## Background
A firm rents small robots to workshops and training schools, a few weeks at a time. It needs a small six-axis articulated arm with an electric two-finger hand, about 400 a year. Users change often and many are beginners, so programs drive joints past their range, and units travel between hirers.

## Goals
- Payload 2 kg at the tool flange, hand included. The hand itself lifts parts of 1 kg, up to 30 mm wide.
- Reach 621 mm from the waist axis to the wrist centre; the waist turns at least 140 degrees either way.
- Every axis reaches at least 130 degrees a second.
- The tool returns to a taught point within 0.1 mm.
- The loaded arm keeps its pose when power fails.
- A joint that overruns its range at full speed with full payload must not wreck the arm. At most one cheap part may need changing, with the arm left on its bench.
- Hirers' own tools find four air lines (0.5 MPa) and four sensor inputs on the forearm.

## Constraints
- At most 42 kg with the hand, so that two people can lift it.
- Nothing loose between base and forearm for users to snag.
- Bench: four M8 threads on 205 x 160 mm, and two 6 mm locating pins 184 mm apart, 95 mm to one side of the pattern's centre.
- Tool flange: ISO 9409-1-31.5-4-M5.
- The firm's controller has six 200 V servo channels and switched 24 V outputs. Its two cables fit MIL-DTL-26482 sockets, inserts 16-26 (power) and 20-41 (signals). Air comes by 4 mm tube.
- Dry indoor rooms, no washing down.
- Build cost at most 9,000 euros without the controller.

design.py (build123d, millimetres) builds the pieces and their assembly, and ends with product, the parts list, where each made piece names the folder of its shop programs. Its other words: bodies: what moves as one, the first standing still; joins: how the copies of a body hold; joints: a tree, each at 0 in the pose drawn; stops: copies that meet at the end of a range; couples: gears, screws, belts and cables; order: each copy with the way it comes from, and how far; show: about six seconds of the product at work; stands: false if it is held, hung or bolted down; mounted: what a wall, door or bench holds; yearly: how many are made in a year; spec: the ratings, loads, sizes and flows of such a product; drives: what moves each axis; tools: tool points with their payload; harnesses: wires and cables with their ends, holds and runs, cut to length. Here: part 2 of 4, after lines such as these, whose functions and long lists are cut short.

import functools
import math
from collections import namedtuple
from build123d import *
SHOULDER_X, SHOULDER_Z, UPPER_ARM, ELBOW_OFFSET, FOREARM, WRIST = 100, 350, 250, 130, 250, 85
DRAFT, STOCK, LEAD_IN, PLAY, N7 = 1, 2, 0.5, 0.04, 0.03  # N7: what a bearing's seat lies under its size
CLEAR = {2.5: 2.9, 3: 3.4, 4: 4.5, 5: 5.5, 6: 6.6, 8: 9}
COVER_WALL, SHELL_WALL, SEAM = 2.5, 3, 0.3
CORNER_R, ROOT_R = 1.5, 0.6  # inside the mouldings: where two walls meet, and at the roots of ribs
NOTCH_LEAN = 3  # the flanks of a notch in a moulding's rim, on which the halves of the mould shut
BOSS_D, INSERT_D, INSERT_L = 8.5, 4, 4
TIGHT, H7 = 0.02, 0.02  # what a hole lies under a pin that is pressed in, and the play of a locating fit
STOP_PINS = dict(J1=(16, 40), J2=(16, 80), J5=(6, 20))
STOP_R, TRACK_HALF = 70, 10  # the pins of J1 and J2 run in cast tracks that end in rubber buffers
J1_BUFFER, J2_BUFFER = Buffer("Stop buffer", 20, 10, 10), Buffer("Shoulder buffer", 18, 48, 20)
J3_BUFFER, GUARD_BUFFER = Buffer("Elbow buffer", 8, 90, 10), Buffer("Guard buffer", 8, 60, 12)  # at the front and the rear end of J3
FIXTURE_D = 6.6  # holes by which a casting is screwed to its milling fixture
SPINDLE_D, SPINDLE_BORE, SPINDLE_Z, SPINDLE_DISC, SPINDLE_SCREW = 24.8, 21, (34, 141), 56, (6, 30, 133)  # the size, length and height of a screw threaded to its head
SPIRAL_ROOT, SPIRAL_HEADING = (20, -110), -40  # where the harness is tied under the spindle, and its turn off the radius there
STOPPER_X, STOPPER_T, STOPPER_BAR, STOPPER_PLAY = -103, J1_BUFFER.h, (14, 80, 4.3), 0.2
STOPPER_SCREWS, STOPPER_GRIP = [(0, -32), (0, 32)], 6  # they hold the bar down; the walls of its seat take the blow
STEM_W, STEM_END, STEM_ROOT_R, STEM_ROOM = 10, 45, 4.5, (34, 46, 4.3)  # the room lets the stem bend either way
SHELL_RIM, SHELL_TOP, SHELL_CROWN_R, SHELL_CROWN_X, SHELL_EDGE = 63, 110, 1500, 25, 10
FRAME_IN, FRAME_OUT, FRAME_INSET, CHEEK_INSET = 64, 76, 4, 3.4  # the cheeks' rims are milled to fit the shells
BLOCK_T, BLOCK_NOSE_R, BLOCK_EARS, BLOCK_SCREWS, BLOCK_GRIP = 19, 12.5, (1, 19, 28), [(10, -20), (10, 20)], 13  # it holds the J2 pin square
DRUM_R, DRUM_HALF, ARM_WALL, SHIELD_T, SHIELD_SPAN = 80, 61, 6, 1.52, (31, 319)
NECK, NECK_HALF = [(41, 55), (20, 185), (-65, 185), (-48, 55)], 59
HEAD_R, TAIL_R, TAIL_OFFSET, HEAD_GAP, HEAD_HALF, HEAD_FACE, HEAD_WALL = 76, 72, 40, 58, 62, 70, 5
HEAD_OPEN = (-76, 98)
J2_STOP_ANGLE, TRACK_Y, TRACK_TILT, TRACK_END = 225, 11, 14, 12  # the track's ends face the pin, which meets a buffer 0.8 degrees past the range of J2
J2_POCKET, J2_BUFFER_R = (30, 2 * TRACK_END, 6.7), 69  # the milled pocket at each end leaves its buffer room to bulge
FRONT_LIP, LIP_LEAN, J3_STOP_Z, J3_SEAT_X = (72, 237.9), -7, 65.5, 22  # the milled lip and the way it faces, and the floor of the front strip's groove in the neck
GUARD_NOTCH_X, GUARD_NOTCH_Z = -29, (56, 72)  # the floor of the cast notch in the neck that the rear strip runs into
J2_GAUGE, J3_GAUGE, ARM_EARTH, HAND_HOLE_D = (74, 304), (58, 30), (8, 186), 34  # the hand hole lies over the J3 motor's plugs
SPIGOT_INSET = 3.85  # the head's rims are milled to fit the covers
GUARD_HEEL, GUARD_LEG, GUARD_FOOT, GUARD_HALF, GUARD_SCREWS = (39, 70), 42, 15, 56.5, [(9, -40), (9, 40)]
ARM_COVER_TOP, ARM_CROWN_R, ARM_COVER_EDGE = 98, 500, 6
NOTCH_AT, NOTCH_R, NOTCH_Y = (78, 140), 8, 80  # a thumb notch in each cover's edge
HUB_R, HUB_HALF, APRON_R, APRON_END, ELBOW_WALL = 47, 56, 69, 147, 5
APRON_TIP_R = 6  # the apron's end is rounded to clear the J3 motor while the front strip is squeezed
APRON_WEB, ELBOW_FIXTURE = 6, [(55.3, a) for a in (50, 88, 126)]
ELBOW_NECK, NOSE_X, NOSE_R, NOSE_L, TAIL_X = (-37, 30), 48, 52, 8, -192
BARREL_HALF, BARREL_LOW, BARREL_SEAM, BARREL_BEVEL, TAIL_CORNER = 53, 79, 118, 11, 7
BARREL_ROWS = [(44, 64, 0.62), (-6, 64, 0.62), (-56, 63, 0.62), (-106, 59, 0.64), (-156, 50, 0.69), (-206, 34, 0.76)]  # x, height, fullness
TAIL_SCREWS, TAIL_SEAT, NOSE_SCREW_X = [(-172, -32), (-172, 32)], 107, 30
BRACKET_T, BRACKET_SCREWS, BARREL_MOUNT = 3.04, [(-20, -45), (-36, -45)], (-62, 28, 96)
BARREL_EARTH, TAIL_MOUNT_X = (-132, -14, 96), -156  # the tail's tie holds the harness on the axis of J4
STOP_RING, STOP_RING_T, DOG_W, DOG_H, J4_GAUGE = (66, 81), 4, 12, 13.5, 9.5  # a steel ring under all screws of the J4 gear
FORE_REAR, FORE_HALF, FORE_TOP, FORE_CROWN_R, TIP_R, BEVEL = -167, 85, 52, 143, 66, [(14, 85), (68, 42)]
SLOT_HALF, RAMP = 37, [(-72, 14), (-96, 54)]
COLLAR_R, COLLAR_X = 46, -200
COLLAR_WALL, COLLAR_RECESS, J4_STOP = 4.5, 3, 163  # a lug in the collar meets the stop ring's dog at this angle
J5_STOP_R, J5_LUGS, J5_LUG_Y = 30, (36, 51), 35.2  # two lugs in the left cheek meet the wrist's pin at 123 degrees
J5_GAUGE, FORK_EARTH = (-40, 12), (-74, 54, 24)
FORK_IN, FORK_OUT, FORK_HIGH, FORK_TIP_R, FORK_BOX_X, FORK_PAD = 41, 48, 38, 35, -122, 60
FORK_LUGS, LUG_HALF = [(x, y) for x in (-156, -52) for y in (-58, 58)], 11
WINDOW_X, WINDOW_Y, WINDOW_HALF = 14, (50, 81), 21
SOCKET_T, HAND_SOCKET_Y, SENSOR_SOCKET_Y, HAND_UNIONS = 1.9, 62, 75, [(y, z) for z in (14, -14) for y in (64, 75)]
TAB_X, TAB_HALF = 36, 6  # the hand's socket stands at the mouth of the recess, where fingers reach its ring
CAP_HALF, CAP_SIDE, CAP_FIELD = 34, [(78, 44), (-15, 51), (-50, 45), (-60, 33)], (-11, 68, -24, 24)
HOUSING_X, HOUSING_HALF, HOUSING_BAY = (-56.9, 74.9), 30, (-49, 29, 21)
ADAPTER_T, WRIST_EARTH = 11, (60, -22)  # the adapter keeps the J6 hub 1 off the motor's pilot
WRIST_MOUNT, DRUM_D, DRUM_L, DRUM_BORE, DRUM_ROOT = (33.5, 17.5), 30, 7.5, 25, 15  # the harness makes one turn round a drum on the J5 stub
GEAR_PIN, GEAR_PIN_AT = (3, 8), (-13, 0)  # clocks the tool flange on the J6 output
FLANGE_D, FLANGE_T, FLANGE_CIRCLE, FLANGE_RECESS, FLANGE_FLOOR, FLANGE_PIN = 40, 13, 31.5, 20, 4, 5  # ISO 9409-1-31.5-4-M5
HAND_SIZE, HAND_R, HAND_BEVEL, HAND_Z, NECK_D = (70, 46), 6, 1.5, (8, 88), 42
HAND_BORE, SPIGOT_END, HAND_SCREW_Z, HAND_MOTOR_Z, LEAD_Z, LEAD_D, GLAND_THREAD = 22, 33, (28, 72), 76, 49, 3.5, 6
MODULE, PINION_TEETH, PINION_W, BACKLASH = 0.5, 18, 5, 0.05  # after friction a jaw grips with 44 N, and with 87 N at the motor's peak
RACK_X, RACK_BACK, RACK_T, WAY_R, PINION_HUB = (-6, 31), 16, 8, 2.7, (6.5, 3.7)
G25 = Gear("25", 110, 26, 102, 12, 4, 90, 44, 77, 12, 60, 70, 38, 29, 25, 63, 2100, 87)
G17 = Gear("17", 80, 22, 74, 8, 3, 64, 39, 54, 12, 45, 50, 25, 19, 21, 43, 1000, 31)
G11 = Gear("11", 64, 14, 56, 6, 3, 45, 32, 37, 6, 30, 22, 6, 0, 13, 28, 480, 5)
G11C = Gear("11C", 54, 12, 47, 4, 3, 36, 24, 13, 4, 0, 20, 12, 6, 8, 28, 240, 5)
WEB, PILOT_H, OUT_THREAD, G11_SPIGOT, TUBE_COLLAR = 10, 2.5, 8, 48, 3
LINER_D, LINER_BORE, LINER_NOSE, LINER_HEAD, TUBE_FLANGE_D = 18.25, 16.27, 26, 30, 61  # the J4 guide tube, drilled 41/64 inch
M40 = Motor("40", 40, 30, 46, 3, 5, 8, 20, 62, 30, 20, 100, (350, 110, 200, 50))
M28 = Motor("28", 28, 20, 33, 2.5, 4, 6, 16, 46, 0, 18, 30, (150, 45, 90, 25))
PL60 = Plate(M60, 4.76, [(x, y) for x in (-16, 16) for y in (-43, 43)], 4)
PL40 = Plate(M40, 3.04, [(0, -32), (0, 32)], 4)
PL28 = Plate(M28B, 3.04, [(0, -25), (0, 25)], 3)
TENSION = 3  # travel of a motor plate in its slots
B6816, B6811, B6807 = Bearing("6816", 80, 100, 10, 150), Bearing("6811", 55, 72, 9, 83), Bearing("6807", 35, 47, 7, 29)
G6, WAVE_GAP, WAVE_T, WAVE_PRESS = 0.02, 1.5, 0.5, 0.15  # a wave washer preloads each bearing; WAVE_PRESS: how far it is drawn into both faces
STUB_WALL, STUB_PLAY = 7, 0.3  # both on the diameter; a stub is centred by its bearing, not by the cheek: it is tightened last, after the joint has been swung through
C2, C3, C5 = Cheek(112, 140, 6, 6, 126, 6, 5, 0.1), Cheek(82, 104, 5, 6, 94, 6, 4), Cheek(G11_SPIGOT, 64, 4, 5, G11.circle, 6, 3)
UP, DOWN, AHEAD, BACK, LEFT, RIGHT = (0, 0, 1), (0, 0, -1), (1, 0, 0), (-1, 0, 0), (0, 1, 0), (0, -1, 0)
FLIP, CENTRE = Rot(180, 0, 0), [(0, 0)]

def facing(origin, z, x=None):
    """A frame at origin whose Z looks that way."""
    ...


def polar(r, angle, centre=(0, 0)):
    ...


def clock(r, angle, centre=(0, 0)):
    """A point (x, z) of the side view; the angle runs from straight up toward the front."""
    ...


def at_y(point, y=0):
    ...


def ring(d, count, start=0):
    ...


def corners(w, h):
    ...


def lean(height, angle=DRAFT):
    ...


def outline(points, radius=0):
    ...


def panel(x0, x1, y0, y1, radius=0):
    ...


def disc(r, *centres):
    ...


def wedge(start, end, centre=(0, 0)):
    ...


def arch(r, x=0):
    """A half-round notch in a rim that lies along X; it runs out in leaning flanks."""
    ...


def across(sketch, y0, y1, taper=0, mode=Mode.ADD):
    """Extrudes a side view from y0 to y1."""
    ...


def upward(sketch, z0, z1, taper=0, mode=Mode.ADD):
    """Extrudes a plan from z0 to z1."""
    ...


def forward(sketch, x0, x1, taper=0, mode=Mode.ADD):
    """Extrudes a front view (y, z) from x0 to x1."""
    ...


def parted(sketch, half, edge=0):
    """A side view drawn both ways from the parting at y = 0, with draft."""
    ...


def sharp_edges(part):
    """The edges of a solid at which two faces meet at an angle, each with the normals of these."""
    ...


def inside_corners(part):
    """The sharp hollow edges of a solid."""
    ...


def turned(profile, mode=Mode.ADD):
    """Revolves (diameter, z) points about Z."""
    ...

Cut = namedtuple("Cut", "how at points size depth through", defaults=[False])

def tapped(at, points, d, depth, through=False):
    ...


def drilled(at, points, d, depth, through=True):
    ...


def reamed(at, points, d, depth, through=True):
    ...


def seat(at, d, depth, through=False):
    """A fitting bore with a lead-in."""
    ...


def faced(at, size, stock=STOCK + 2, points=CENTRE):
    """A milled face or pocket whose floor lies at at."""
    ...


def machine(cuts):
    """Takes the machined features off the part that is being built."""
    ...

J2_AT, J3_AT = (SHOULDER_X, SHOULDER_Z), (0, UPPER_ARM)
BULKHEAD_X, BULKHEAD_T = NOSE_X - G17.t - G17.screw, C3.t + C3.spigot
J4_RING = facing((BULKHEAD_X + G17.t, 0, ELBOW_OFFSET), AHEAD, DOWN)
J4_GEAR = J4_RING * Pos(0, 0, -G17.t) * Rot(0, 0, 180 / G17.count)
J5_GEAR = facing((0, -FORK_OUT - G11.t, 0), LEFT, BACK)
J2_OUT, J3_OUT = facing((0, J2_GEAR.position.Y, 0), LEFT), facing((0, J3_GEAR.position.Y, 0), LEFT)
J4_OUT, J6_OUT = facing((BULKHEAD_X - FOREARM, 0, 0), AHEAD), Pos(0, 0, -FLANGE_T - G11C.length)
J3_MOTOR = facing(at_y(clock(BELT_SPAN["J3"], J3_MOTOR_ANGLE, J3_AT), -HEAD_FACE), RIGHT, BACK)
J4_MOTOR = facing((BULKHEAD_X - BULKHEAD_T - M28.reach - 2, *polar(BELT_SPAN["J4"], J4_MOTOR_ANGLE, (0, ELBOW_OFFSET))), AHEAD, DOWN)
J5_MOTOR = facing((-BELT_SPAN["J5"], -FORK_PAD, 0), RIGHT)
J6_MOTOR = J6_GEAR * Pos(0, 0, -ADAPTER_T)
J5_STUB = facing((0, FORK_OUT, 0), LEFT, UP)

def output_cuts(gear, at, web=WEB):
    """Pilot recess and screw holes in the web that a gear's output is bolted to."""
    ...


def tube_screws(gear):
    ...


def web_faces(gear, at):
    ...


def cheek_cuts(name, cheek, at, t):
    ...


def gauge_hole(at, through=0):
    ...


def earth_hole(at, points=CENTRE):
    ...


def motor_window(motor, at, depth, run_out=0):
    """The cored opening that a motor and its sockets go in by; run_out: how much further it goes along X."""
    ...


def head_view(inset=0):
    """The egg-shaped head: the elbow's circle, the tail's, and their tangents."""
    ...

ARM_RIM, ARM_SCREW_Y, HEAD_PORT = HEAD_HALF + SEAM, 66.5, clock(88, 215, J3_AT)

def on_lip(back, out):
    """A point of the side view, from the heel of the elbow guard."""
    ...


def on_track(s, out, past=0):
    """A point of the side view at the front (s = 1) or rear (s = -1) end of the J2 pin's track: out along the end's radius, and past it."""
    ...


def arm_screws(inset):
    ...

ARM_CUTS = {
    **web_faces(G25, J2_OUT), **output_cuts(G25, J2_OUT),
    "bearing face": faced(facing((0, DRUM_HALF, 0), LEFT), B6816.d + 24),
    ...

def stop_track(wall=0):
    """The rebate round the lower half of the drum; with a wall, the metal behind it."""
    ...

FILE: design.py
def pocket_back(s):
    """The wall behind a buffer's pocket."""
    near, end = STOP_R - J2_POCKET[0] / 2 - ARM_WALL, TRACK_END - STOCK + 2 * ARM_WALL
    return outline([on_track(s, out, past) for out, past in ((near, -end), (STOP_R, -end), (STOP_R, end), (near, end))][::s])


@functools.cache
def arm_outside():
    with BuildPart() as arm:
        add(parted(disc(DRUM_R), DRUM_HALF - 1))
        add(parted(outline(NECK), NECK_HALF, 5))
        add(parted(head_view(), HEAD_HALF))
        fillet(inside_corners(arm.part), 3)
        across(stop_track(), DRUM_HALF, TRACK_Y + STOCK, DRAFT, Mode.SUBTRACT)
        across(disc(B6816.d / 2 + 9), 0, DRUM_HALF + STOCK, DRAFT)
        for s in (1, -1):
            across(head_view(SPIGOT_INSET - STOCK), s * HEAD_HALF, s * (HEAD_FACE + STOCK), DRAFT)
    return arm.part


@functools.cache
def arm_casting():
    web = J2_OUT.position.Y + G25.length
    (x0, z0), (x1, z1), (x2, _), (x3, _) = NECK
    neck = outline([(x0 - ARM_WALL, z0 - 5), (x1 - ARM_WALL - 3, z1 + 15), (x2 + ARM_WALL - 1, z1 + 15), (x3 + ARM_WALL + 1, z0 - 5)], 4)
    with BuildPart() as arm:
        add(arm_outside())
        for y0, y1 in ((-DRUM_HALF - 5, web - STOCK), (web + WEB + STOCK, DRUM_HALF - B6816.width - 3)):
            with BuildPart(mode=Mode.SUBTRACT) as room:
                across(disc(DRUM_R - ARM_WALL), y0, y1)
                fillet(room.edges().filter_by(GeomType.CIRCLE), 4)
                across(stop_track(ARM_WALL) + pocket_back(1) + pocket_back(-1), TRACK_Y - ARM_WALL, DRUM_HALF, mode=Mode.SUBTRACT)
        across(disc(B6816.d / 2 - 3), 0, HEAD_FACE, mode=Mode.SUBTRACT)
        across(neck, web + WEB + STOCK + 5, DRUM_HALF - B6816.width - 8, mode=Mode.SUBTRACT)
        across(neck - disc(DRUM_R), ARM_WALL - NECK_HALF, NECK_HALF - ARM_WALL, mode=Mode.SUBTRACT)
        gap, lip = (outline([on_lip(3, -8), on_lip(end, -8), on_lip(end, 8), on_lip(3, 8)][::way]) for end, way in ((-10, -1), (25, 1)))
        across(head_view(HEAD_WALL) - lip + gap + wedge(*HEAD_OPEN, J3_AT), -HEAD_GAP, HEAD_GAP, mode=Mode.SUBTRACT)
        across(outline([on_lip(4, -8), on_lip(SHIELD_T - STOCK, -8), on_lip(SHIELD_T - STOCK, -2.5), on_lip(4, -2.5)]), -GUARD_BUFFER.h / 2, GUARD_BUFFER.h / 2)
        across(disc(C3.bore / 2 - STOCK, J3_AT), -SHELL_TOP, SHELL_TOP, mode=Mode.SUBTRACT)
        across(disc(13, HEAD_PORT) + disc(HAND_HOLE_D / 2, (J3_MOTOR.position.X, J3_MOTOR.position.Z)), HEAD_GAP, SHELL_TOP, mode=Mode.SUBTRACT)
        motor_window(M40, J3_MOTOR, HEAD_FACE - HEAD_GAP)
        motor_window(M40, J3_MOTOR, HEAD_FACE - HEAD_HALF, M40.size / 2)  # open at its full width through the cover's spigot
    return arm.part


def make_upper_arm():
    with BuildPart() as arm:
        add(arm_casting())
        for s in (1, -1):
            across(head_view() - head_view(SPIGOT_INSET), s * HEAD_HALF, s * SHELL_TOP, mode=Mode.SUBTRACT)
        machine(ARM_CUTS.values())
    return arm.part


def make_gap_shield():
    with BuildPart() as shield:
        with BuildSketch(Plane.XZ):
            Circle(DRUM_R + SHIELD_T)
            Circle(DRUM_R, mode=Mode.SUBTRACT)
            add(wedge(SHIELD_SPAN[1] - 360, SHIELD_SPAN[0]), mode=Mode.SUBTRACT)
        extrude(amount=DRUM_HALF, both=True)
        machine(drilled(ARM_CUTS[k].at * Pos(0, 0, SHIELD_T), CENTRE, 3.6, SHIELD_T) for k in ("shield low screw", "shield rear screw"))
    return shield.part


def make_elbow_guard():
    with BuildPart() as guard:
        upward(angle_view(SHIELD_T, GUARD_LEG, GUARD_FOOT), -GUARD_HALF, GUARD_HALF)
        across(disc(1.8, *GUARD_SCREWS), 0, SHIELD_T, mode=Mode.SUBTRACT)
    return guard.part


@functools.cache
def arm_cover_skin(inset=0):
    with BuildPart() as skin:
        across(head_view(lean(ARM_RIM) + inset), ARM_RIM, ARM_COVER_TOP + 1, DRAFT)
        with Locations(at_y(clock(TAIL_OFFSET / 2, 225, J3_AT), ARM_COVER_TOP - ARM_CROWN_R)):
            Sphere(ARM_CROWN_R - inset, mode=Mode.INTERSECT)
        fillet(skin.faces().filter_by(GeomType.SPHERE).edges(), ARM_COVER_EDGE - inset)
        across(disc(NOTCH_R + inset, clock(*NOTCH_AT, J3_AT)), NOTCH_Y - inset, ARM_COVER_TOP, -2, Mode.SUBTRACT)
    return skin.part


def arm_cover_holes(hand):
    return [drilled(at, [(hand * ARM_SCREW_Y, 0)], CLEAR[3], COVER_WALL) for at in arm_screws(lean(ARM_SCREW_Y))]


def make_arm_cover_left():
    with BuildPart() as cover:
        add(arm_cover_skin())
        add(arm_cover_skin(COVER_WALL), mode=Mode.SUBTRACT)
        machine(arm_cover_holes(1))
    return cover.part


def make_arm_cover_right():
    with BuildPart() as cover:
        mirror(make_arm_cover_left(), about=Plane.XZ)
    return cover.part


# ================================================================ elbow block
NOSE_SEAT_R, NOSE_CAST_R = 48.5, 46  # the top cover lies on the milled seam and on one milled pad, and clears the raw nose by 2.5
ELBOW_CUTS = {
    **web_faces(G17, J3_OUT), **output_cuts(G17, J3_OUT),
    "bearing face": faced(facing((0, HUB_HALF, 0), LEFT), B6811.d + 22),
    "bearing seat": seat(facing((0, HUB_HALF, 0), LEFT), B6811.d - N7, B6811.width),
    "J3 stop seat": faced(facing((J3_SEAT_X, 0, J3_STOP_Z), AHEAD), (2 * HUB_HALF + 8, J3_BUFFER.w + 5, 4.3), J3_BUFFER.t + 6),
    "J3 gauge hole": gauge_hole(facing(at_y(clock(*J3_GAUGE), HUB_HALF - 1), LEFT)),
    "fixture holes": drilled(facing((0, APRON_WEB / 2, 0), LEFT, UP), [polar(*hole) for hole in ELBOW_FIXTURE], FIXTURE_D, APRON_WEB),
    "earth screw": earth_hole(Pos(*BARREL_EARTH)),
    "earth seat": faced(Pos(*BARREL_EARTH), 20, STOCK + 1),
    "nose": faced(facing((NOSE_X, 0, ELBOW_OFFSET), AHEAD), (130, 130, 10)),
    "gear room": faced(J4_GEAR, G17.d + 2, NOSE_X - BULKHEAD_X),
    "gear pilot": seat(J4_GEAR, G17.pilot, BULKHEAD_T + 1, True),
    "gear screws": tapped(J4_GEAR, ring(G17.circle, G17.count), G17.screw, BULKHEAD_T + 1, True),
    "seam": faced(Pos(-96, 0, BARREL_SEAM), (212, 2 * BARREL_HALF + 22, 10)),
    "seam beside the nose": faced(Pos(NOSE_X - NOSE_L - 20, 0, BARREL_SEAM), (40, 14, 5.1), points=[(0, s * (NOSE_CAST_R + 8)) for s in (1, -1)]),
    "nose screw seat": faced(Pos(NOSE_SCREW_X, 0, ELBOW_OFFSET + NOSE_SEAT_R), 14),
    "bracket seat": faced(Pos(-32, -41, BARREL_SEAM - 1), (56, 19, 5), 2),
    "bracket screws": tapped(Pos(0, 0, BARREL_SEAM - 1), BRACKET_SCREWS, 3, 7),
    "barrel tie mount screw": tapped(Pos(*BARREL_MOUNT), CENTRE, 3, 7),
    "tail tie mount screw": tapped(Pos(TAIL_MOUNT_X, 0, BARREL_SEAM), CENTRE, 3, 7),
    "nose screw": tapped(Pos(NOSE_SCREW_X, 0, ELBOW_OFFSET + NOSE_SEAT_R), CENTRE, 3, NOSE_SEAT_R - G17.d / 2 - 1, True),
    "tail screw seats": Cut("counterbore", facing((0, 0, BARREL_LOW), DOWN), TAIL_SCREWS, 6.5, TAIL_SEAT - BARREL_LOW),
    "tail screws": drilled(Pos(0, 0, BARREL_SEAM), TAIL_SCREWS, CLEAR[3], BARREL_SEAM - TAIL_SEAT),
}


def barrel_tub(inset=0):
    """The lower part of the barrel, bevelled along its bottom; with an inset, the room in it."""
    low, half, tail, front = BARREL_LOW + inset, BARREL_HALF - inset, TAIL_X + inset, BULKHEAD_X - BULKHEAD_T if inset else NOSE_X + STOCK
    with BuildPart() as tub:
        add(parted(outline([(front, low), (front, ELBOW_OFFSET), (tail, ELBOW_OFFSET), (tail, low + 9), (-120, low)]), half))
        fillet([e for e in tub.edges() if e.center().X < tail + 2 and abs(e.center().Y) > half - 0.1], TAIL_CORNER - inset)
        bevel = BARREL_BEVEL - 0.6 * inset
        for s in (1, -1):
            split(bisect_by=Plane((0, s * half, low + bevel), z_dir=(0, -s, 1)))
        split(bisect_by=Plane.XY.offset(BARREL_SEAM + STOCK + bool(inset)), keep=Keep.BOTTOM)
    return tub.part


@functools.cache
def elbow_outside():
    (rear, front), (low, high), out = ELBOW_NECK, GUARD_NOTCH_Z, GUARD_NOTCH_X - GUARD_BUFFER.t
    neck = outline([(rear, 0), (front, 0), (front, BARREL_LOW - 7), (NOSE_X - 2, BARREL_LOW + 1), (NOSE_X - 2, BARREL_SEAM - 5), (rear, BARREL_SEAM - 5)])
    notch = outline([(out, low - lean(GUARD_BUFFER.t, 30)), (GUARD_NOTCH_X, low), (GUARD_NOTCH_X, high), (out, high)], 2)
    with BuildSketch() as hub:
        add(disc(HUB_R) + (disc(APRON_R) & wedge(20, APRON_END)))
        fillet(hub.vertices().sort_by_distance(clock(APRON_R, APRON_END))[0], APRON_TIP_R)
    with BuildPart() as block:
        add(parted(hub.sketch, HUB_HALF - 1))
        add(parted(neck - notch, BARREL_HALF - 1))
        add(barrel_tub())
        across(disc(B6811.d / 2 + 8), 0, HUB_HALF + STOCK, DRAFT)
        forward(disc(NOSE_R, (0, ELBOW_OFFSET)), NOSE_X - NOSE_L, NOSE_X + 1.5)
        forward(disc(NOSE_CAST_R, (0, ELBOW_OFFSET)), BULKHEAD_X - BULKHEAD_T, NOSE_X - NOSE_L)
        upward(disc(BOSS_D / 2, (NOSE_SCREW_X, 0)), ELBOW_OFFSET, ELBOW_OFFSET + NOSE_SEAT_R + STOCK)
    return block.part


def apron_room():
    with BuildSketch() as view:
        add((disc(APRON_R - ELBOW_WALL - 0.5) - disc(HUB_R)) & wedge(40, APRON_END - 11))
        fillet(view.vertices(), 4)
    return view.sketch


@functools.cache
def elbow_casting():
    web, rear, front = J3_OUT.position.Y + G17.length, GUARD_NOTCH_X + ELBOW_WALL + 1, J3_SEAT_X - ELBOW_WALL
    half = BARREL_HALF - ELBOW_WALL
    with BuildPart() as room:
        add(barrel_tub(ELBOW_WALL))
        across(outline([(rear, 42), (-14, HUB_R + 1), (10, HUB_R + 1), (front, 45), (front, BARREL_LOW), (10, BARREL_LOW + 2), (10, BARREL_SEAM - 8), (rear, BARREL_SEAM - 8)], 3), 1 - half, half - 1)
        across(panel(-22, 16, 0, HUB_R + 10), web + WEB + STOCK + 1, HUB_HALF - B6811.width - 5)
        across(disc(G17.d / 2 + 2), -HEAD_FACE, web - STOCK)
        across(disc(HUB_R - ELBOW_WALL - 1), web + WEB + STOCK, HUB_HALF - B6811.width - 3)
        across(disc(B6811.d / 2 - 3), 0, HEAD_FACE)
        for s in (1, -1):
            across(apron_room(), s * APRON_WEB / 2, s * HEAD_FACE)
        forward(disc(G17.pilot / 2 - STOCK, (0, ELBOW_OFFSET)), 0, NOSE_X)
        forward(disc(G17.d / 2 + 1 - STOCK, (0, ELBOW_OFFSET)), BULKHEAD_X + STOCK, NOSE_X + 10)
        upward(panel(-44, -12, -BARREL_HALF, -41, 2), BARREL_SEAM - 13, BARREL_SEAM + 2, mode=Mode.SUBTRACT)
        upward(disc(5.5, BARREL_MOUNT[:2]), BARREL_LOW, BARREL_MOUNT[2], 3, Mode.SUBTRACT)
        upward(disc(8, BARREL_EARTH[:2]), BARREL_LOW, BARREL_EARTH[2] + STOCK, 3, Mode.SUBTRACT)
        upward(disc(6.5, *TAIL_SCREWS, (TAIL_MOUNT_X, 0)), BARREL_LOW, BARREL_SEAM + STOCK, mode=Mode.SUBTRACT)
    with BuildPart() as block:
        add(elbow_outside())
        add(room.part, mode=Mode.SUBTRACT)
    return block.part


def make_elbow_block():
    with BuildPart() as block:
        add(elbow_casting())
        machine(ELBOW_CUTS.values())
    return block.part

@functools.cache
def barrel_skin(inset=0):
    half = BARREL_HALF - inset
    with BuildPart() as skin:
        for x, height, full in BARREL_ROWS:
            top, knee = BARREL_SEAM + height - inset, full * (height - inset)
            with BuildSketch(Plane.YZ.offset(x)):
                with BuildLine():
                    for s in (1, -1):
                        Bezier((s * half, BARREL_SEAM), (s * (half - lean(knee, 1.5)), BARREL_SEAM + knee), (s * full * half, top), (0, top))
                    Line((-half, BARREL_SEAM), (half, BARREL_SEAM))
                make_face()
        loft()
        split(bisect_by=Plane((TAIL_X + 0.5 + inset, 0, BARREL_SEAM), z_dir=(1, 0, -lean(1, 4))))
        fillet(skin.faces().sort_by(Axis.X)[0].edges().sort_by(Axis.Z)[1:], TAIL_CORNER - inset)
    return skin.part


def insert_boss(point, z0, z1):
    """A cored boss that hangs from z1 down to z0."""
    upward(disc(BOSS_D / 2 + lean(z1 - z0, 0.6), point), z1, z0, 0.6)


def insert_pins(points, z0, depth):
    """The holes of such bosses: the seat of a heat-set insert, and the coring behind it."""
    with BuildPart() as pin:
        turned([(0, 0), (INSERT_D, 0), (INSERT_D, INSERT_L + 1), (INSERT_D - 2 * lean(depth, 0.6), depth), (0, depth)])
    return [Pos(*p, z0) * pin.part for p in points]


def elbow_cover_bosses():
    with BuildPart() as bosses:
        for point in TAIL_SCREWS:
            insert_boss(point, BARREL_SEAM, BARREL_SEAM + 50)
        insert_boss((NOSE_SCREW_X, 0), ELBOW_OFFSET + NOSE_SEAT_R, ELBOW_OFFSET + NOSE_R)
        add(barrel_skin(COVER_WALL / 2), mode=Mode.INTERSECT)
        add(insert_pins(TAIL_SCREWS, BARREL_SEAM, 37.5), mode=Mode.SUBTRACT)
    return bosses.part


ELBOW_COVER_END = NOSE_X - NOSE_L - 2 * SEAM
NOSE_SCREW_SEAT = BARREL_SEAM + BARREL_ROWS[0][1] - 0.5


def elbow_cover_hole():
    with BuildPart() as pin:
        turned([(0, 2), (7.5, 2), (7, 0), (CLEAR[3], 0), (CLEAR[3], -4), (0, -4)])
    return Pos(NOSE_SCREW_X, 0, NOSE_SCREW_SEAT) * pin.part


def make_elbow_cover():
    with BuildPart() as cover:
        add(barrel_skin())
        add(barrel_skin(COVER_WALL), mode=Mode.SUBTRACT)
        split(bisect_by=Plane.YZ.offset(ELBOW_COVER_END), keep=Keep.BOTTOM)
        add(elbow_cover_bosses())
        add(elbow_cover_hole(), mode=Mode.SUBTRACT)
    return cover.part


def angle_view(t, leg, foot):
    """A sheet bent square, inside radius t: the heel at the origin, the leg along Y and the foot along X."""
    with BuildSketch() as view:
        add(outline([(0, 0), (foot, 0), (foot, t), (t, t), (t, leg), (0, leg)]))
        fillet(view.vertices().sort_by_distance((t, t, 0))[0], t)
        fillet(view.vertices().sort_by_distance((0, 0, 0))[0], 2 * t)
    return view.sketch


# The J4 motor hangs from a bracket. Its frame: the heel at the origin, the foot along X (rearward), the leg along Y (down).
BRACKET_AT = facing((J4_MOTOR.position.X + BRACKET_T, J4_MOTOR.position.Y, BARREL_SEAM - 1 + BRACKET_T), RIGHT, BACK)
BRACKET_DROP = BRACKET_AT.position.Z - J4_MOTOR.position.Z
BRACKET_LEG, BRACKET_FOOT, BRACKET_HALF = BRACKET_DROP + 14.5, 40, 15
BRACKET_SLOTS = [(BRACKET_AT.position.X - x, BRACKET_AT.position.Y - y) for x, y in BRACKET_SCREWS]
BRACKET_CUTS = {
    "pilot": drilled(facing((0, BRACKET_DROP, 0), BACK), CENTRE, M28.pilot + 0.2, BRACKET_T),
    "motor screws": tapped(facing((0, BRACKET_DROP, 0), BACK), ring(M28.circle, 4, 45), M28.screw, BRACKET_T, True),
}


def bracket_ear():
    """The part of the bracket's foot that lies on the barrel's ledge, as (x, z)."""
    return panel(10, BRACKET_FOOT, 0, BRACKET_SLOTS[0][1] + 3.5, 2)


def bracket_slots():
    """Open toward the barrel's side."""
    with BuildSketch() as slots:
        with Locations(*[(x, z + TENSION / 2) for x, z in BRACKET_SLOTS]):
            SlotCenterToCenter(2 * TENSION, CLEAR[3], rotation=90)
    return slots.sketch


def make_motor_bracket():
    with BuildPart() as bracket:
        upward(angle_view(BRACKET_T, BRACKET_LEG, BRACKET_FOOT), -BRACKET_HALF, BRACKET_HALF)
        across(bracket_ear(), 0, BRACKET_T)
        across(bracket_slots(), 0, BRACKET_T, mode=Mode.SUBTRACT)
        machine(BRACKET_CUTS.values())
    return bracket.part


RING_BLANK = [(STOP_RING[0], 0), (STOP_RING[1], 0), (STOP_RING[1], STOP_RING_T), (STOP_RING[1] - 2, STOP_RING_T + 1), (STOP_RING[1] - 2, DOG_H), (STOP_RING[0], DOG_H)]
RING_CUTS = {
    "flanks of the dog": faced(Pos(0, 0, STOP_RING_T), (100, 40, 7), DOG_H - STOP_RING_T, [(0, s * (DOG_W / 2 + 20)) for s in (1, -1)]),
    "far side": faced(Pos(-G17.circle / 2, 0, STOP_RING_T), 24, DOG_H - STOP_RING_T),
    "gear screws": drilled(Pos(0, 0, STOP_RING_T), ring(G17.circle, G17.count, 180 / G17.count), CLEAR[G17.screw], STOP_RING_T),
    "J4 gauge hole": gauge_hole(facing((STOP_RING[1] / 2, 0, J4_GAUGE), AHEAD), (STOP_RING[1] - STOP_RING[0]) / 2),
}


def make_stop_ring():
    with BuildPart() as stop:
        turned(RING_BLANK)
        machine(RING_CUTS.values())
    return stop.part


# ================================================================ forearm
FORK_T, FORK_REAR, FORK_PORT_X = FORK_OUT - FORK_IN, FORE_REAR + COVER_WALL + 2, -130
FORK_CUTS = {
    "collar end": faced(facing((COLLAR_X, 0, 0), BACK), 2 * COLLAR_R + 6),
    "output face": web_faces(G17, J4_OUT)["output face"], **output_cuts(G17, J4_OUT),
    "output pilot": seat(J4_OUT * Pos(0, 0, G17.length) * FLIP, G17.out_pilot, WEB + STOCK, True),
    "output screw seats": Cut("back face", J4_OUT * Pos(0, 0, G17.length + WEB + 0.3) * FLIP, CENTRE, TUBE_FLANGE_D + 2, STOCK + 0.7),
    "collar recess": faced(facing((COLLAR_X + COLLAR_RECESS, 0, 0), BACK), 2 * (COLLAR_R - COLLAR_WALL) - 1, COLLAR_RECESS),
    "J4 gauge hole": gauge_hole(facing((J4_RING.position.X + J4_GAUGE - FOREARM, 0, -COLLAR_R), DOWN), COLLAR_WALL),
    "J5 gauge hole": gauge_hole(facing(at_y(J5_GAUGE, FORK_OUT - 1), LEFT), FORK_T - 1),
    "earth screw": earth_hole(facing(FORK_EARTH, LEFT)),
    "earth seat": faced(facing(FORK_EARTH, LEFT), 20, STOCK + 1),
    "left cheek": faced(J5_STUB, 2 * FORK_TIP_R + 4),
    "right cheek": faced(facing((0, -FORK_OUT, 0), RIGHT), 2 * FORK_TIP_R + 4),
    "motor pad": faced(J5_MOTOR, (66, 84, 10)),
    **cheek_cuts("stub", C5, J5_STUB, FORK_T),
    **cheek_cuts("gear", C5, J5_GEAR * Pos(0, 0, G11.t) * FLIP, FORK_T),
    "J5 plate screws": tapped(J5_MOTOR, PL28.slots, PL28.screw, 8),
    "tie mount screw": tapped(facing((-88, FORK_PAD, 0), LEFT), CENTRE, 3, 7),
    "lug tops": faced(Pos(0, 0, LUG_HALF), 14, 3, FORK_LUGS),
    "lug bottoms": faced(facing((0, 0, -LUG_HALF), DOWN), 14, 3, FORK_LUGS),
    "lug holes": drilled(Pos(0, 0, LUG_HALF), FORK_LUGS, 4, 2 * LUG_HALF),
}


def fork_view():
    with BuildSketch() as view:
        add(outline([(FORK_REAR, -FORK_HIGH), (FORK_BOX_X, -FORK_HIGH), (0, -FORK_TIP_R + 1), (0, FORK_TIP_R - 1), (FORK_BOX_X, FORK_HIGH), (FORK_REAR, FORK_HIGH)]))
        Circle(FORK_TIP_R)
    return view.sketch


@functools.cache
def fork_outside():
    motor_x = J5_MOTOR.position.X
    with BuildPart() as fork:
        add(parted(fork_view(), FORK_OUT - 1))
        add(parted(disc(FORK_TIP_R - 1.5), FORK_OUT + STOCK))
        forward(disc(COLLAR_R), COLLAR_X - STOCK, FORK_REAR + 6)
        across(panel(motor_x - 22, motor_x + 22, -32, 32, 8), 0, -FORK_PAD - STOCK, DRAFT)
        across(disc(8, (-88, 0)), 0, FORK_PAD, DRAFT)
        across(disc(8, FORK_EARTH[::2]), 0, FORK_EARTH[1] + STOCK, DRAFT)
        for x, y in FORK_LUGS:
            across(panel(x - 6, x + 6, -LUG_HALF - 2.5, LUG_HALF + 2.5, 2), 0, y + math.copysign(5, y), DRAFT)
    return fork.part


def collar_room():
    """The collar's bore, with the stop lug at the top; its flanks lie flat on the dog's."""
    lug = wedge(J4_STOP - 180, 180 - J4_STOP) - disc(G17.out_d / 2 + 2.5) - [Rot(0, 0, s * J4_STOP) * panel(-DOG_W / 2, DOG_W / 2, -FOREARM, 0) for s in (1, -1)]
    with BuildSketch() as view:
        add(disc(COLLAR_R - COLLAR_WALL) - lug)
        fillet(view.vertices().sort_by_distance((0, COLLAR_R, 0))[:4], 1)
    return view.sketch


@functools.cache
def fork_casting():
    web = J4_OUT.position.X + G17.length
    with BuildPart() as fork:  # under the covers
        add(fork_outside())
        forward(collar_room(), COLLAR_X - 5, web - STOCK, mode=Mode.SUBTRACT)
        forward(disc(FORK_HIGH - 6), web + WEB + STOCK, FORK_BOX_X, mode=Mode.SUBTRACT)
        forward(panel(-FORK_IN, FORK_IN, 5.5 - FORK_HIGH, FORK_HIGH - 5.5, 5), FORK_REAR + 7, 0, mode=Mode.SUBTRACT)
        upward(panel(FORK_BOX_X, TIP_R, -FORK_IN, FORK_IN, 8), -FORE_TOP, FORE_TOP, mode=Mode.SUBTRACT)
        across(disc(C5.bore / 2 - STOCK), -FORE_HALF, FORE_HALF, mode=Mode.SUBTRACT)
        across(panel(FORK_PORT_X - 18, FORK_PORT_X + 24, -16, 16, 12), 0, FORE_HALF, mode=Mode.SUBTRACT)
        motor_window(M28, J5_MOTOR, FORK_PAD - FORK_IN)
        for s in (1, -1):
            across((disc(J5_STOP_R + 4.5) - disc(J5_STOP_R - 4)) & wedge(*sorted(270 + s * a for a in J5_LUGS)), J5_LUG_Y, FORK_IN)
    return fork.part


def make_forearm_fork():
    with BuildPart() as fork:
        add(fork_casting())
        machine(FORK_CUTS.values())
    return fork.part


@functools.cache
def forearm_skin(inset=0):
    """The upper half of the forearm as a solid; with an inset, the room inside it."""
    (x0, y0), (x1, y1) = BEVEL
    edge_r = CORNER_R + COVER_WALL - inset
    with BuildSketch() as plan:
        add(outline([(FORE_REAR, -y0), (x0, -y0), (x1, -y1), (x1, y1), (x0, y0), (FORE_REAR, y0)]))
        if inset:
            offset(amount=-inset)
    with BuildSketch() as slot:
        add(outline([(RAMP[0][0] + 0.6, -10), *RAMP, (RAMP[1][0], 70), (100, 70), (100, -10)]))
        if inset:
            offset(amount=inset, kind=Kind.INTERSECTION)
        fillet(slot.vertices().sort_by_distance((*RAMP[0], 0))[0], edge_r)
    with BuildPart() as gap:
        across(slot.sketch, -FORE_HALF, FORE_HALF)
        half = SLOT_HALF + inset
        forward(outline([(-half, 0), (half, 0), (half + lean(60), 60), (-half - lean(60), 60)]), -FOREARM, FOREARM, mode=Mode.INTERSECT)
        split(bisect_by=Plane.XY.offset(FORE_TOP + 0.5), keep=Keep.BOTTOM)
        fillet([e for e in gap.edges().filter_by_position(Axis.Z, 1, FORE_TOP) if e.center().X < 0 and abs(e.center().Y) > 1], CORNER_R + inset)
    with BuildPart() as skin:
        upward(plan.sketch, 0, FORE_TOP + 1, DRAFT)
        forward(disc(FORE_CROWN_R - inset, (0, FORE_TOP - FORE_CROWN_R)), -FOREARM, FOREARM, mode=Mode.INTERSECT)
        across(disc(TIP_R - inset, (0, -1)) + panel(-FOREARM, 0, -10, TIP_R), -FOREARM, FOREARM, mode=Mode.INTERSECT)
        add(gap.part, mode=Mode.SUBTRACT)
        fillet([e for e in sharp_edges(skin.part) if e.center().Z > 1], edge_r)
    return skin.part


def forearm_openings(hand):
    """Notches for the collar, the wrist's hubs and stop, and the hand's sockets. The lower cover is drawn upside down: hand -1."""
    with BuildPart() as openings:
        forward(arch(COLLAR_R + 1), FORE_REAR - 6, FORE_REAR + 6)
        for r, s in ((C5.bore / 2 + 1.5, -hand), (J5_STOP_R + 6, hand)):
            across(arch(r), s * (SLOT_HALF - 6), s * FORK_OUT)
        upward(panel(WINDOW_X, TIP_R, *sorted(hand * y for y in WINDOW_Y)), 0, WINDOW_HALF, NOTCH_LEAN)
    return openings.part


def forearm_bosses(lower):
    with BuildPart() as bosses:
        for point in FORK_LUGS:
            upward(disc(5.8, point), FORE_TOP, LUG_HALF, DRAFT) if lower else insert_boss(point, LUG_HALF, FORE_TOP)
        add(forearm_skin(COVER_WALL / 2), mode=Mode.INTERSECT)
        if not lower:
            add(insert_pins(FORK_LUGS, LUG_HALF, 25.5), mode=Mode.SUBTRACT)
    return bosses.part


def forearm_wells():
    """The screw wells of the lower cover."""
    with BuildPart() as well:
        turned([(0, FORE_TOP), (7.6, FORE_TOP), (6.3, LUG_HALF + 3), (CLEAR[3], LUG_HALF + 3), (CLEAR[3], LUG_HALF - 1), (0, LUG_HALF - 1)])
    return [Pos(*p) * well.part for p in FORK_LUGS]


def make_forearm_cover_upper():
    with BuildPart() as cover:
        add(forearm_skin())
        add([forearm_skin(COVER_WALL), forearm_openings(1)], mode=Mode.SUBTRACT)
        add(forearm_bosses(False))
    return cover.part


def make_forearm_cover_lower():
    with BuildPart() as cover:
        add(forearm_skin())
        add([forearm_skin(COVER_WALL), forearm_openings(-1)], mode=Mode.SUBTRACT)
        add(forearm_bosses(True))
        add(forearm_wells(), mode=Mode.SUBTRACT)
    return cover.part


# The socket bracket stands on the wrist stub: the foot along X, the leg along Y.
SOCKET_AT = Pos(WINDOW_X - SOCKET_T - 2, FORK_OUT + C5.t, 0)
SOCKET_LEG, SOCKET_FOOT, SOCKET_HALF = WINDOW_Y[1] + 0.5 - SOCKET_AT.position.Y, 20, 20
SOCKET_FEET = [clock(C5.circle / 2, a, (-SOCKET_AT.position.X, 0)) for a in (60, 120)]
TAB_FOOT, TAB_LEG = TAB_X - SOCKET_AT.position.X, HAND_SOCKET_Y + TAB_HALF - SOCKET_AT.position.Y
SOCKET_FACE, TAB_FACE = (facing((x, -SOCKET_AT.position.Y, 0), AHEAD) for x in (SOCKET_T, TAB_FOOT))
SOCKET_CUTS = {
    "sensor socket and unions": tapped(SOCKET_FACE, [(SENSOR_SOCKET_Y, 0), *HAND_UNIONS], 8, SOCKET_T, True),
    "hand socket": tapped(TAB_FACE, [(HAND_SOCKET_Y, 0)], 8, SOCKET_T, True),
    "wire hole": drilled(SOCKET_FACE * Pos(0, 0, -SOCKET_T) * FLIP, [(HAND_SOCKET_Y, 0)], 7, SOCKET_T),
}


def make_socket_bracket():
    with BuildPart() as bracket:
        upward(angle_view(SOCKET_T, SOCKET_LEG, SOCKET_FOOT), -SOCKET_HALF, SOCKET_HALF)
        upward(Pos(TAB_FOOT, 0) * Rot(0, 0, 90) * angle_view(SOCKET_T, TAB_FOOT / 2, TAB_LEG), -TAB_HALF, TAB_HALF)
        across(disc(1.8, *SOCKET_FEET), 0, SOCKET_T, mode=Mode.SUBTRACT)
        machine(SOCKET_CUTS.values())
    return bracket.part


# ================================================================ wrist
CAP_SCREW = 24
HOUSING_CUTS = {
    "motor bay": Cut("pocket", Pos((HOUSING_BAY[0] + HOUSING_BAY[1]) / 2, 0, -HOUSING_HALF) * FLIP, CENTRE, (HOUSING_BAY[1] - HOUSING_BAY[0], 2 * HOUSING_BAY[2], 6.5), 2 * HOUSING_HALF, True),
    **output_cuts(G11, J5_GEAR * Rot(0, 0, 30), HOUSING_HALF - HOUSING_BAY[2]),
    "driver passage": Cut("pocket", facing((0, HOUSING_HALF, 0), LEFT), CENTRE, B6807.d - 3, 12),
    "bearing seat": seat(facing((0, HOUSING_HALF, 0), LEFT), B6807.d - N7, B6807.width),
    "gear seat": seat(facing((HOUSING_X[1], 0, 0), AHEAD), G11C.d, HOUSING_X[1] - J6_MOTOR.position.X),
    "motor passage": Cut("pocket", J6_MOTOR, CENTRE, 40, 15),
    "gear screws": tapped(J6_MOTOR, ring(G11C.circle, G11C.count, 45), G11C.screw, 12, True),
    "tie mount screw": tapped(Pos(*WRIST_MOUNT, HOUSING_HALF), CENTRE, 3, 7),
    "earth screw": earth_hole(Pos(*WRIST_EARTH, HOUSING_HALF)),
    "J5 stop pin": reamed(facing((J5_STOP_R, HOUSING_HALF, 0), LEFT), CENTRE, STOP_PINS["J5"][0] - TIGHT, 10.5),
    "J5 gauge hole": gauge_hole(facing(at_y(J5_GAUGE, HOUSING_HALF), LEFT)),
    "cap front screws": tapped(facing((HOUSING_X[1], 0, 0), AHEAD), corners(2 * CAP_SCREW, 2 * CAP_SCREW), 3, 7),
    "cap rear screws": tapped(facing((HOUSING_X[0], 0, 0), BACK, RIGHT), [(0, -CAP_SCREW), (0, CAP_SCREW)], 3, HOUSING_BAY[0] - HOUSING_X[0], True),
}


def make_wrist_housing():
    with BuildPart() as housing:
        upward(panel(*HOUSING_X, -HOUSING_HALF, HOUSING_HALF, 2), -HOUSING_HALF, HOUSING_HALF)
        machine(HOUSING_CUTS.values())
    return housing.part


@functools.cache
def cap_skin(inset=0):
    front, rear = CAP_SIDE[0], CAP_SIDE[-1]
    with BuildSketch() as view:
        add(outline([(front[0] + lean(10), -10), (front[0] - lean(front[1]), front[1]), *CAP_SIDE[1:-1], (rear[0] + lean(rear[1]), rear[1]), (rear[0] - lean(10), -10)]))
        if inset:
            offset(amount=-inset)
        fillet(view.vertices().filter_by_position(Axis.Y, 20, 60).filter_by_position(Axis.X, -70, 0), 12 - inset)
    half = CAP_HALF - inset
    with BuildPart() as skin:
        across(view.sketch, -FORE_HALF, FORE_HALF)
        forward(outline([(-half, 0), (half, 0), (half - lean(60), 60), (lean(60) - half, 60)]), -FOREARM, FOREARM, mode=Mode.INTERSECT)
        fillet([e for e in skin.edges() if e.center().Z > 1 and (abs(e.center().Y) > 1 or e.center().X > 0)], 4 - inset)
        if not inset:  # the sunken field for a label
            (x0, z0), (x1, z1) = CAP_SIDE[:2]
            top = Plane((0, 0, z1 - x1 * (z0 - z1) / (x0 - x1) - 0.5), x_dir=(x0 - x1, 0, z0 - z1), z_dir=(z1 - z0, 0, x0 - x1))
            extrude(top * panel(*CAP_FIELD, 2), 1, taper=-10, mode=Mode.SUBTRACT)
    return skin.part


def cap_openings():
    with BuildPart() as openings:
        across(arch(G11.out_d / 2 + 1) + arch(4, J5_STOP_R) + panel(0, J5_STOP_R, -2, 4), -FORK_OUT, FORK_OUT)
        forward(arch(FLANGE_D / 2 + 1), HOUSING_X[1] - 2, WRIST)
    return openings.part


CAP_HOLES = [drilled(facing((CAP_SIDE[0][0], 0, CAP_SCREW), AHEAD), [(-CAP_SCREW, 0), (CAP_SCREW, 0)], CLEAR[3], 3),
             drilled(facing((CAP_SIDE[-1][0], 0, CAP_SCREW), BACK), CENTRE, CLEAR[3], 3)]


def make_wrist_cap():
    with BuildPart() as cap:
        add(cap_skin())
        add([cap_skin(COVER_WALL), cap_openings()], mode=Mode.SUBTRACT)
        machine(CAP_HOLES)
    return cap.part


def chamfered(profile, size=LEAD_IN):
    """(diameter, z) points of a turned piece; a point with a third entry is a corner with a lead-in chamfer."""
    out = []
    for before, point, after in zip(profile[-1:] + profile, profile, profile[1:] + profile[:1]):
        for other in (before, after) if len(point) > 2 else ():
            run = math.hypot((other[0] - point[0]) / 2, other[1] - point[1])
            out.append(tuple(p + (q - p) * size / run for p, q in zip(point[:2], other)))
        out += [point] if len(point) == 2 else []
    return out


C = "chamfer"
ADAPTER = chamfered([(M28.pilot, 0, C), (G11C.d - PLAY, 0, C), (G11C.d - PLAY, ADAPTER_T, C), (M28.pilot, ADAPTER_T, C)])
HUB_SCREW_Z = -5  # the set screw of the J6 wave generator
ADAPTER_CUTS = {
    "gear screws": drilled(Pos(0, 0, ADAPTER_T), ring(G11C.circle, G11C.count, 45), CLEAR[3], ADAPTER_T),
    "motor screws": tapped(Pos(0, 0, ADAPTER_T), ring(M28.circle, 4, 45), M28.screw, ADAPTER_T, True),
    "key passage": drilled(facing((G11C.d / 2, 0, ADAPTER_T + HUB_SCREW_Z), AHEAD), CENTRE, 4, (G11C.d - M28.pilot) / 2),
}


def make_motor_adapter():
    with BuildPart() as adapter:
        turned(ADAPTER)
        machine(ADAPTER_CUTS.values())
    return adapter.part


FLANGE = chamfered([(6, -FLANGE_T - 2), (FLANGE_D, -FLANGE_T - 2, C), (FLANGE_D, 0, C), (6, 0)])
FLANGE_CUTS = {
    "tool recess": seat(Pos(), FLANGE_RECESS, FLANGE_T - FLANGE_FLOOR),
    "gear recess": seat(Pos(0, 0, -FLANGE_T - 2) * FLIP, G11C.out_d, 2),
    "tool screws": tapped(Pos(), ring(FLANGE_CIRCLE, 4, 45), 5, 8),
    "pin hole": reamed(Pos(), [(FLANGE_CIRCLE / 2, 0)], FLANGE_PIN, 7, False),
    "gear pin hole": reamed(Pos(0, 0, -FLANGE_T) * FLIP, [GEAR_PIN_AT], GEAR_PIN[0] + H7, GEAR_PIN[1] / 2 + 0.5, False),
    "gear screws": drilled(Pos(0, 0, FLANGE_FLOOR - FLANGE_T), ring(G11C.out_circle, G11C.out_count), CLEAR[3], FLANGE_FLOOR),
}


def make_tool_flange():
    with BuildPart() as flange:
        turned(FLANGE)
        machine(FLANGE_CUTS.values())
    return flange.part


# ================================================================ carriers, stubs, guide tubes, plates and buffers
def carrier_profile(cheek, gear):
    """In the gear's frame."""
    back = -cheek.spigot - cheek.t
    return chamfered([(gear.pilot, back, C), (cheek.d, back, C), (cheek.d, -cheek.spigot, C), (cheek.bore - cheek.play, -cheek.spigot), (cheek.bore - cheek.play, 0, C), (gear.pilot, 0, C)])


def carrier_cuts(cheek, gear):
    return {"gear screws": tapped(Pos(), ring(gear.circle, gear.count), gear.screw, cheek.spigot + cheek.t, True),
            "cheek screws": drilled(Pos(0, 0, -cheek.spigot), ring(cheek.circle, cheek.count), CLEAR[cheek.screw], cheek.t)}


def gear_carrier(cheek, gear):
    with BuildPart() as carrier:
        turned(carrier_profile(cheek, gear))
        machine(carrier_cuts(cheek, gear).values())
    return carrier.part


def make_shoulder_gear_carrier():
    return gear_carrier(C2, G25)


def make_elbow_gear_carrier():
    return gear_carrier(C3, G17)


Stub = namedtuple("Stub", "cheek bearing reach")  # reach: from the cheek's face to the bearing
S2, S3, S5 = Stub(C2, B6816, FRAME_OUT - DRUM_HALF), Stub(C3, B6811, HEAD_FACE - HUB_HALF), Stub(C5, B6807, FORK_OUT - HOUSING_HALF)


def journal(stub):
    """Diameter, start and end. Ground g6: the inner ring floats on it, as the gear's own bearing locates the link."""
    return stub.bearing.bore - G6, stub.reach - WAVE_GAP, stub.reach + stub.bearing.width


def stub_profile(stub, stock=0):
    """Z from the cheek's face toward the bearing. The wide mouth spares the harness. stock: left on the journal for grinding."""
    cheek, (d, start, end) = stub.cheek, journal(stub)
    bore, collar = stub.bearing.bore - STUB_WALL, stub.bearing.bore + 5
    return chamfered([(bore, 3 - cheek.t), (bore + 6, -cheek.t), (cheek.d, -cheek.t, C), (cheek.d, 0, C), (cheek.bore - STUB_PLAY, 0), (cheek.bore - STUB_PLAY, cheek.spigot, C),
                      (collar, cheek.spigot), (collar, start), (d + stock, start), (d + stock, end - LEAD_IN - stock / 2), (d - 2 * LEAD_IN, end), (bore, end, C)])


def stub_cuts(stub):
    return {"cheek screws": drilled(Pos(0, 0, -stub.cheek.t) * FLIP, ring(stub.cheek.circle, stub.cheek.count), CLEAR[stub.cheek.screw], stub.cheek.t)}


def stub_shaft(stub):
    with BuildPart() as shaft:
        turned(stub_profile(stub))
        machine(stub_cuts(stub).values())
    return shaft.part


STUB_NOTCH = Cut("pocket", Pos(0, 0, -C2.t) * FLIP, [polar(STOP_R, 180 / C2.count)], 2 * BLOCK_NOSE_R + 2, C2.t, True)  # for the stop block


def make_shoulder_stub():
    with BuildPart() as shaft:
        add(stub_shaft(S2))
        machine([STUB_NOTCH])
    return shaft.part


def make_elbow_stub():
    return stub_shaft(S3)


def make_wrist_stub():
    return stub_shaft(S5)


def tube_profile(gear):
    """Screwed to the web behind a gear's output, it lines the fast hollow shaft. Z from its collar toward the pulley."""
    bore, end, spigot, collar = gear.bore - 4, WEB + gear.length + gear.stub + 3, gear.bore - 2 * PLAY, gear.bore + 18
    return chamfered([(bore, 1.5 - TUBE_COLLAR), (bore + 3, -TUBE_COLLAR), (collar, -TUBE_COLLAR, C), (collar, 0), (spigot, 0), (spigot, 5),
                      (gear.bore - 1, 7), (gear.bore - 1, end), (bore, end, C)])


def tube_cuts(gear):
    return {"collar screws": drilled(Pos(0, 0, -TUBE_COLLAR) * FLIP, tube_screws(gear), CLEAR[3], TUBE_COLLAR)}


def make_waist_guide_tube():
    with BuildPart() as tube:
        turned(tube_profile(G25))
        machine(tube_cuts(G25).values())
    return tube.part


# The waist spindle turns with the shoulder inside the guide tube, and carries the harness down into the foot untwisted.
# It hangs on the tip of a screw in the shoulder's web. The tie goes through two holes of its disc.
SPINDLE = chamfered([(SPINDLE_BORE, SPINDLE_Z[0] + 2), (SPINDLE_BORE + 4, SPINDLE_Z[0]), (SPINDLE_DISC, SPINDLE_Z[0], C), (SPINDLE_DISC, SPINDLE_Z[0] + TUBE_COLLAR, C),
                     (SPINDLE_D, SPINDLE_Z[0] + TUBE_COLLAR), (SPINDLE_D, SPINDLE_Z[1], C), (SPINDLE_BORE, SPINDLE_Z[1], C)])
SPINDLE_TIE = Pos(*polar(*SPIRAL_ROOT), SPINDLE_Z[0]) * Rot(0, 0, SPIRAL_ROOT[1] + SPIRAL_HEADING)
SPINDLE_CUTS = {
    "tie holes": drilled(SPINDLE_TIE * FLIP, ring(8, 2, 90), 4, TUBE_COLLAR),
    "drive hole": drilled(facing((SPINDLE_D / 2, 0, SPINDLE_SCREW[2]), AHEAD), CENTRE, SPINDLE_SCREW[0] + 0.1, 3),
}


def make_waist_spindle():
    with BuildPart() as spindle:
        turned(SPINDLE)
        machine(SPINDLE_CUTS.values())
    return spindle.part


# The wrist drum lines the J5 stub and stands out of it into the wrist. Z from the stub's end toward the J6 motor, X toward the tie.
# The harness comes out through the gap in its rim.
DRUM_SHANK = B6807.bore - STUB_WALL + 5 * TIGHT
WRIST_DRUM = chamfered([(DRUM_BORE, -20, C), (DRUM_SHANK, -20, C), (DRUM_SHANK, 0), (DRUM_D, 0), (DRUM_D, DRUM_L, C), (DRUM_BORE, DRUM_L, C)])
DRUM_AT = facing((0, HOUSING_HALF - B6807.width, 0), RIGHT, at_y(clock(1, DRUM_ROOT)))
DRUM_CUTS = {
    "gap": faced(Pos(*polar(DRUM_D / 2 - 2, 82), 0.5), 32, DRUM_L - 0.5),
    "tie hole": drilled(facing((DRUM_D / 2, 0, 2), AHEAD), CENTRE, 3, (DRUM_D - DRUM_BORE) / 2),
}


def make_wrist_drum():
    with BuildPart() as drum:
        turned(WRIST_DRUM)
        machine(DRUM_CUTS.values())
    return drum.part


# J4's tube is thinner, for the widest bore. Its head lies between the gear and a flange, which the output screws clamp on a machined face.
# Its flared nose stands 4 out of that flange and its tail 15 past the pulley, so that the harness meets only acetal.
TUBE_SPIGOT_L, LINER_L, LINER_END = WEB - PILOT_H - 0.5, WEB + G17.length + G17.stub + 15, -TUBE_COLLAR - 4
LINER = chamfered([(LINER_BORE, LINER_END + 9), (LINER_BORE + 1.5, LINER_END + 5), (LINER_BORE + 4, LINER_END + 2), (LINER_NOSE - 2, LINER_END), (LINER_NOSE, LINER_END, C), (LINER_NOSE, 0),
                   (LINER_HEAD + 5 * TIGHT, 0, C), (LINER_HEAD + 5 * TIGHT, TUBE_SPIGOT_L), (LINER_D, TUBE_SPIGOT_L), (LINER_D, LINER_L), (LINER_BORE, LINER_L, C)])
TUBE_FLANGE = chamfered([(LINER_NOSE + 0.2, -TUBE_COLLAR, C), (TUBE_FLANGE_D, -TUBE_COLLAR, C), (TUBE_FLANGE_D, 0), (G17.out_pilot - PLAY, 0),
                         (G17.out_pilot - PLAY, TUBE_SPIGOT_L, C), (LINER_HEAD, TUBE_SPIGOT_L, C), (LINER_HEAD, 0), (LINER_NOSE + 0.2, 0, C)])
TUBE_FLANGE_CUTS = {"output screws": drilled(Pos(0, 0, -TUBE_COLLAR) * FLIP, ring(G17.out_circle, G17.out_count), CLEAR[G17.screw], TUBE_COLLAR)}


def make_forearm_guide_tube():
    with BuildPart() as tube:
        turned(LINER)
    return tube.part

def make_guide_tube_flange():
    with BuildPart() as flange:
        turned(TUBE_FLANGE)
        machine(TUBE_FLANGE_CUTS.values())
    return flange.part


def rubber_pad(buffer):
    """90 Shore A."""
    with BuildPart() as pad:
        upward(panel(-buffer.w / 2, buffer.w / 2, -buffer.h / 2, buffer.h / 2, 1), 0, buffer.t)
    return pad.part


def make_stop_buffer():
    return rubber_pad(J1_BUFFER)


def make_shoulder_buffer():
    return rubber_pad(J2_BUFFER)


def make_elbow_buffer():
    return rubber_pad(J3_BUFFER)


def make_guard_buffer():
    return rubber_pad(GUARD_BUFFER)


STOPPER_CUTS = {
    "screw seats": Cut("counterbore", Pos(0, 0, STOPPER_T), STOPPER_SCREWS, 8, STOPPER_T - STOPPER_GRIP),
    "screws": drilled(Pos(0, 0, STOPPER_GRIP), STOPPER_SCREWS, CLEAR[4], STOPPER_GRIP),
}


def stopper_plan():
    with BuildSketch() as plan:
        RectangleRounded(*STOPPER_BAR)
        add(panel(0, STEM_END, -STEM_W / 2, STEM_W / 2, 1))
        fillet(plan.vertices().sort_by_distance((0, 0, 0))[:2], STEM_ROOT_R)
    return plan.sketch


def make_waist_stopper():
    """Left unhardened, so that its stem bends and does not break."""
    with BuildPart() as stopper:
        upward(stopper_plan(), 0, STOPPER_T)
        chamfer(stopper.faces().sort_by(Axis.Z)[0].edges(), LEAD_IN)
        machine(STOPPER_CUTS.values())
    return stopper.part


# The J2 pin is pressed into a steel block, whose screws take its moment; the cheek's hole bears its shear.
BLOCK_CUTS = {
    "pin hole": reamed(Pos(0, 0, BLOCK_T), CENTRE, STOP_PINS["J2"][0] - TIGHT, BLOCK_T),
    "screw seats": Cut("counterbore", Pos(0, 0, BLOCK_T), BLOCK_SCREWS, 11, BLOCK_T - BLOCK_GRIP),
    "screws": drilled(Pos(0, 0, BLOCK_GRIP), BLOCK_SCREWS, CLEAR[6], BLOCK_GRIP),
}


def block_plan():
    near, far, half = BLOCK_EARS
    with BuildSketch() as plan:
        add(panel(near, far, -half, half, 4) + disc(BLOCK_NOSE_R))
        fillet(plan.vertices().filter_by_position(Axis.X, near - 0.1, near + 0.1).sort_by_distance((0, 0, 0))[:2], 4.5)
    return plan.sketch


def make_stop_block():
    with BuildPart() as block:
        upward(block_plan(), 0, BLOCK_T)
        machine(BLOCK_CUTS.values())
    return block.part


def plate_cuts(plate):
    return {"motor screws": tapped(Pos(0, 0, plate.t), ring(plate.motor.circle, 4, 45), plate.motor.screw, plate.t, True)}


def motor_plate(plate):
    x, y = plate.slots[-1]
    edge = 1.5 * plate.screw + 0.5
    with BuildPart() as part:
        with BuildSketch():
            RectangleRounded(max(plate.motor.size, 32), plate.motor.size + 4, 4)
            RectangleRounded(2 * (x + edge) + TENSION, 2 * (y + edge), 4)
            Circle(plate.motor.pilot / 2 + 0.1, mode=Mode.SUBTRACT)
            with Locations(*plate.slots):
                SlotCenterToCenter(TENSION, CLEAR[plate.screw], mode=Mode.SUBTRACT)
        extrude(amount=plate.t)
        machine(plate_cuts(plate).values())
    return part.part


def make_motor_plate_60():
    return motor_plate(PL60)


def make_motor_plate_40():
    return motor_plate(PL40)


def make_motor_plate_28():
    return motor_plate(PL28)


# ================================================================ hand
HAND_ADAPTER = chamfered([(11, -4, C), (FLANGE_RECESS - PLAY, -4, C), (FLANGE_RECESS - PLAY, 0), (NECK_D, 0, C), (NECK_D, HAND_Z[0], C),
                          (HAND_BORE - PLAY, HAND_Z[0]), (HAND_BORE - PLAY, SPIGOT_END, C), (11, SPIGOT_END, C)])
HAND_ADAPTER_CUTS = {
    "flange screws": drilled(Pos() * FLIP, ring(FLANGE_CIRCLE, 4, 45), CLEAR[5], HAND_Z[0]),
    "pin hole": drilled(Pos() * FLIP, [(FLANGE_CIRCLE / 2, 0)], FLANGE_PIN + 0.1, HAND_Z[0]),
    "body screw left": tapped(facing((0, HAND_BORE / 2, HAND_SCREW_Z[0]), LEFT), CENTRE, 4, 5.7, True),
    "body screw right": tapped(facing((0, -HAND_BORE / 2, HAND_SCREW_Z[0]), RIGHT), CENTRE, 4, 5.7, True),
}


def make_hand_adapter():
    with BuildPart() as adapter:
        turned(HAND_ADAPTER)
        machine(HAND_ADAPTER_CUTS.values())
    return adapter.part


PINION_R = MODULE * PINION_TEETH / 2
RACK_Z, RACK_TIP = HAND_Z[1] - RACK_T, PINION_R - MODULE
HAND_REAR, HAND_MOTOR_D, HAND_SHAFT_D, HAND_MOTOR_SCREWS = facing((0, 0, HAND_Z[0]), DOWN), 20, 4, [(-7.5, 0), (7.5, 0)]
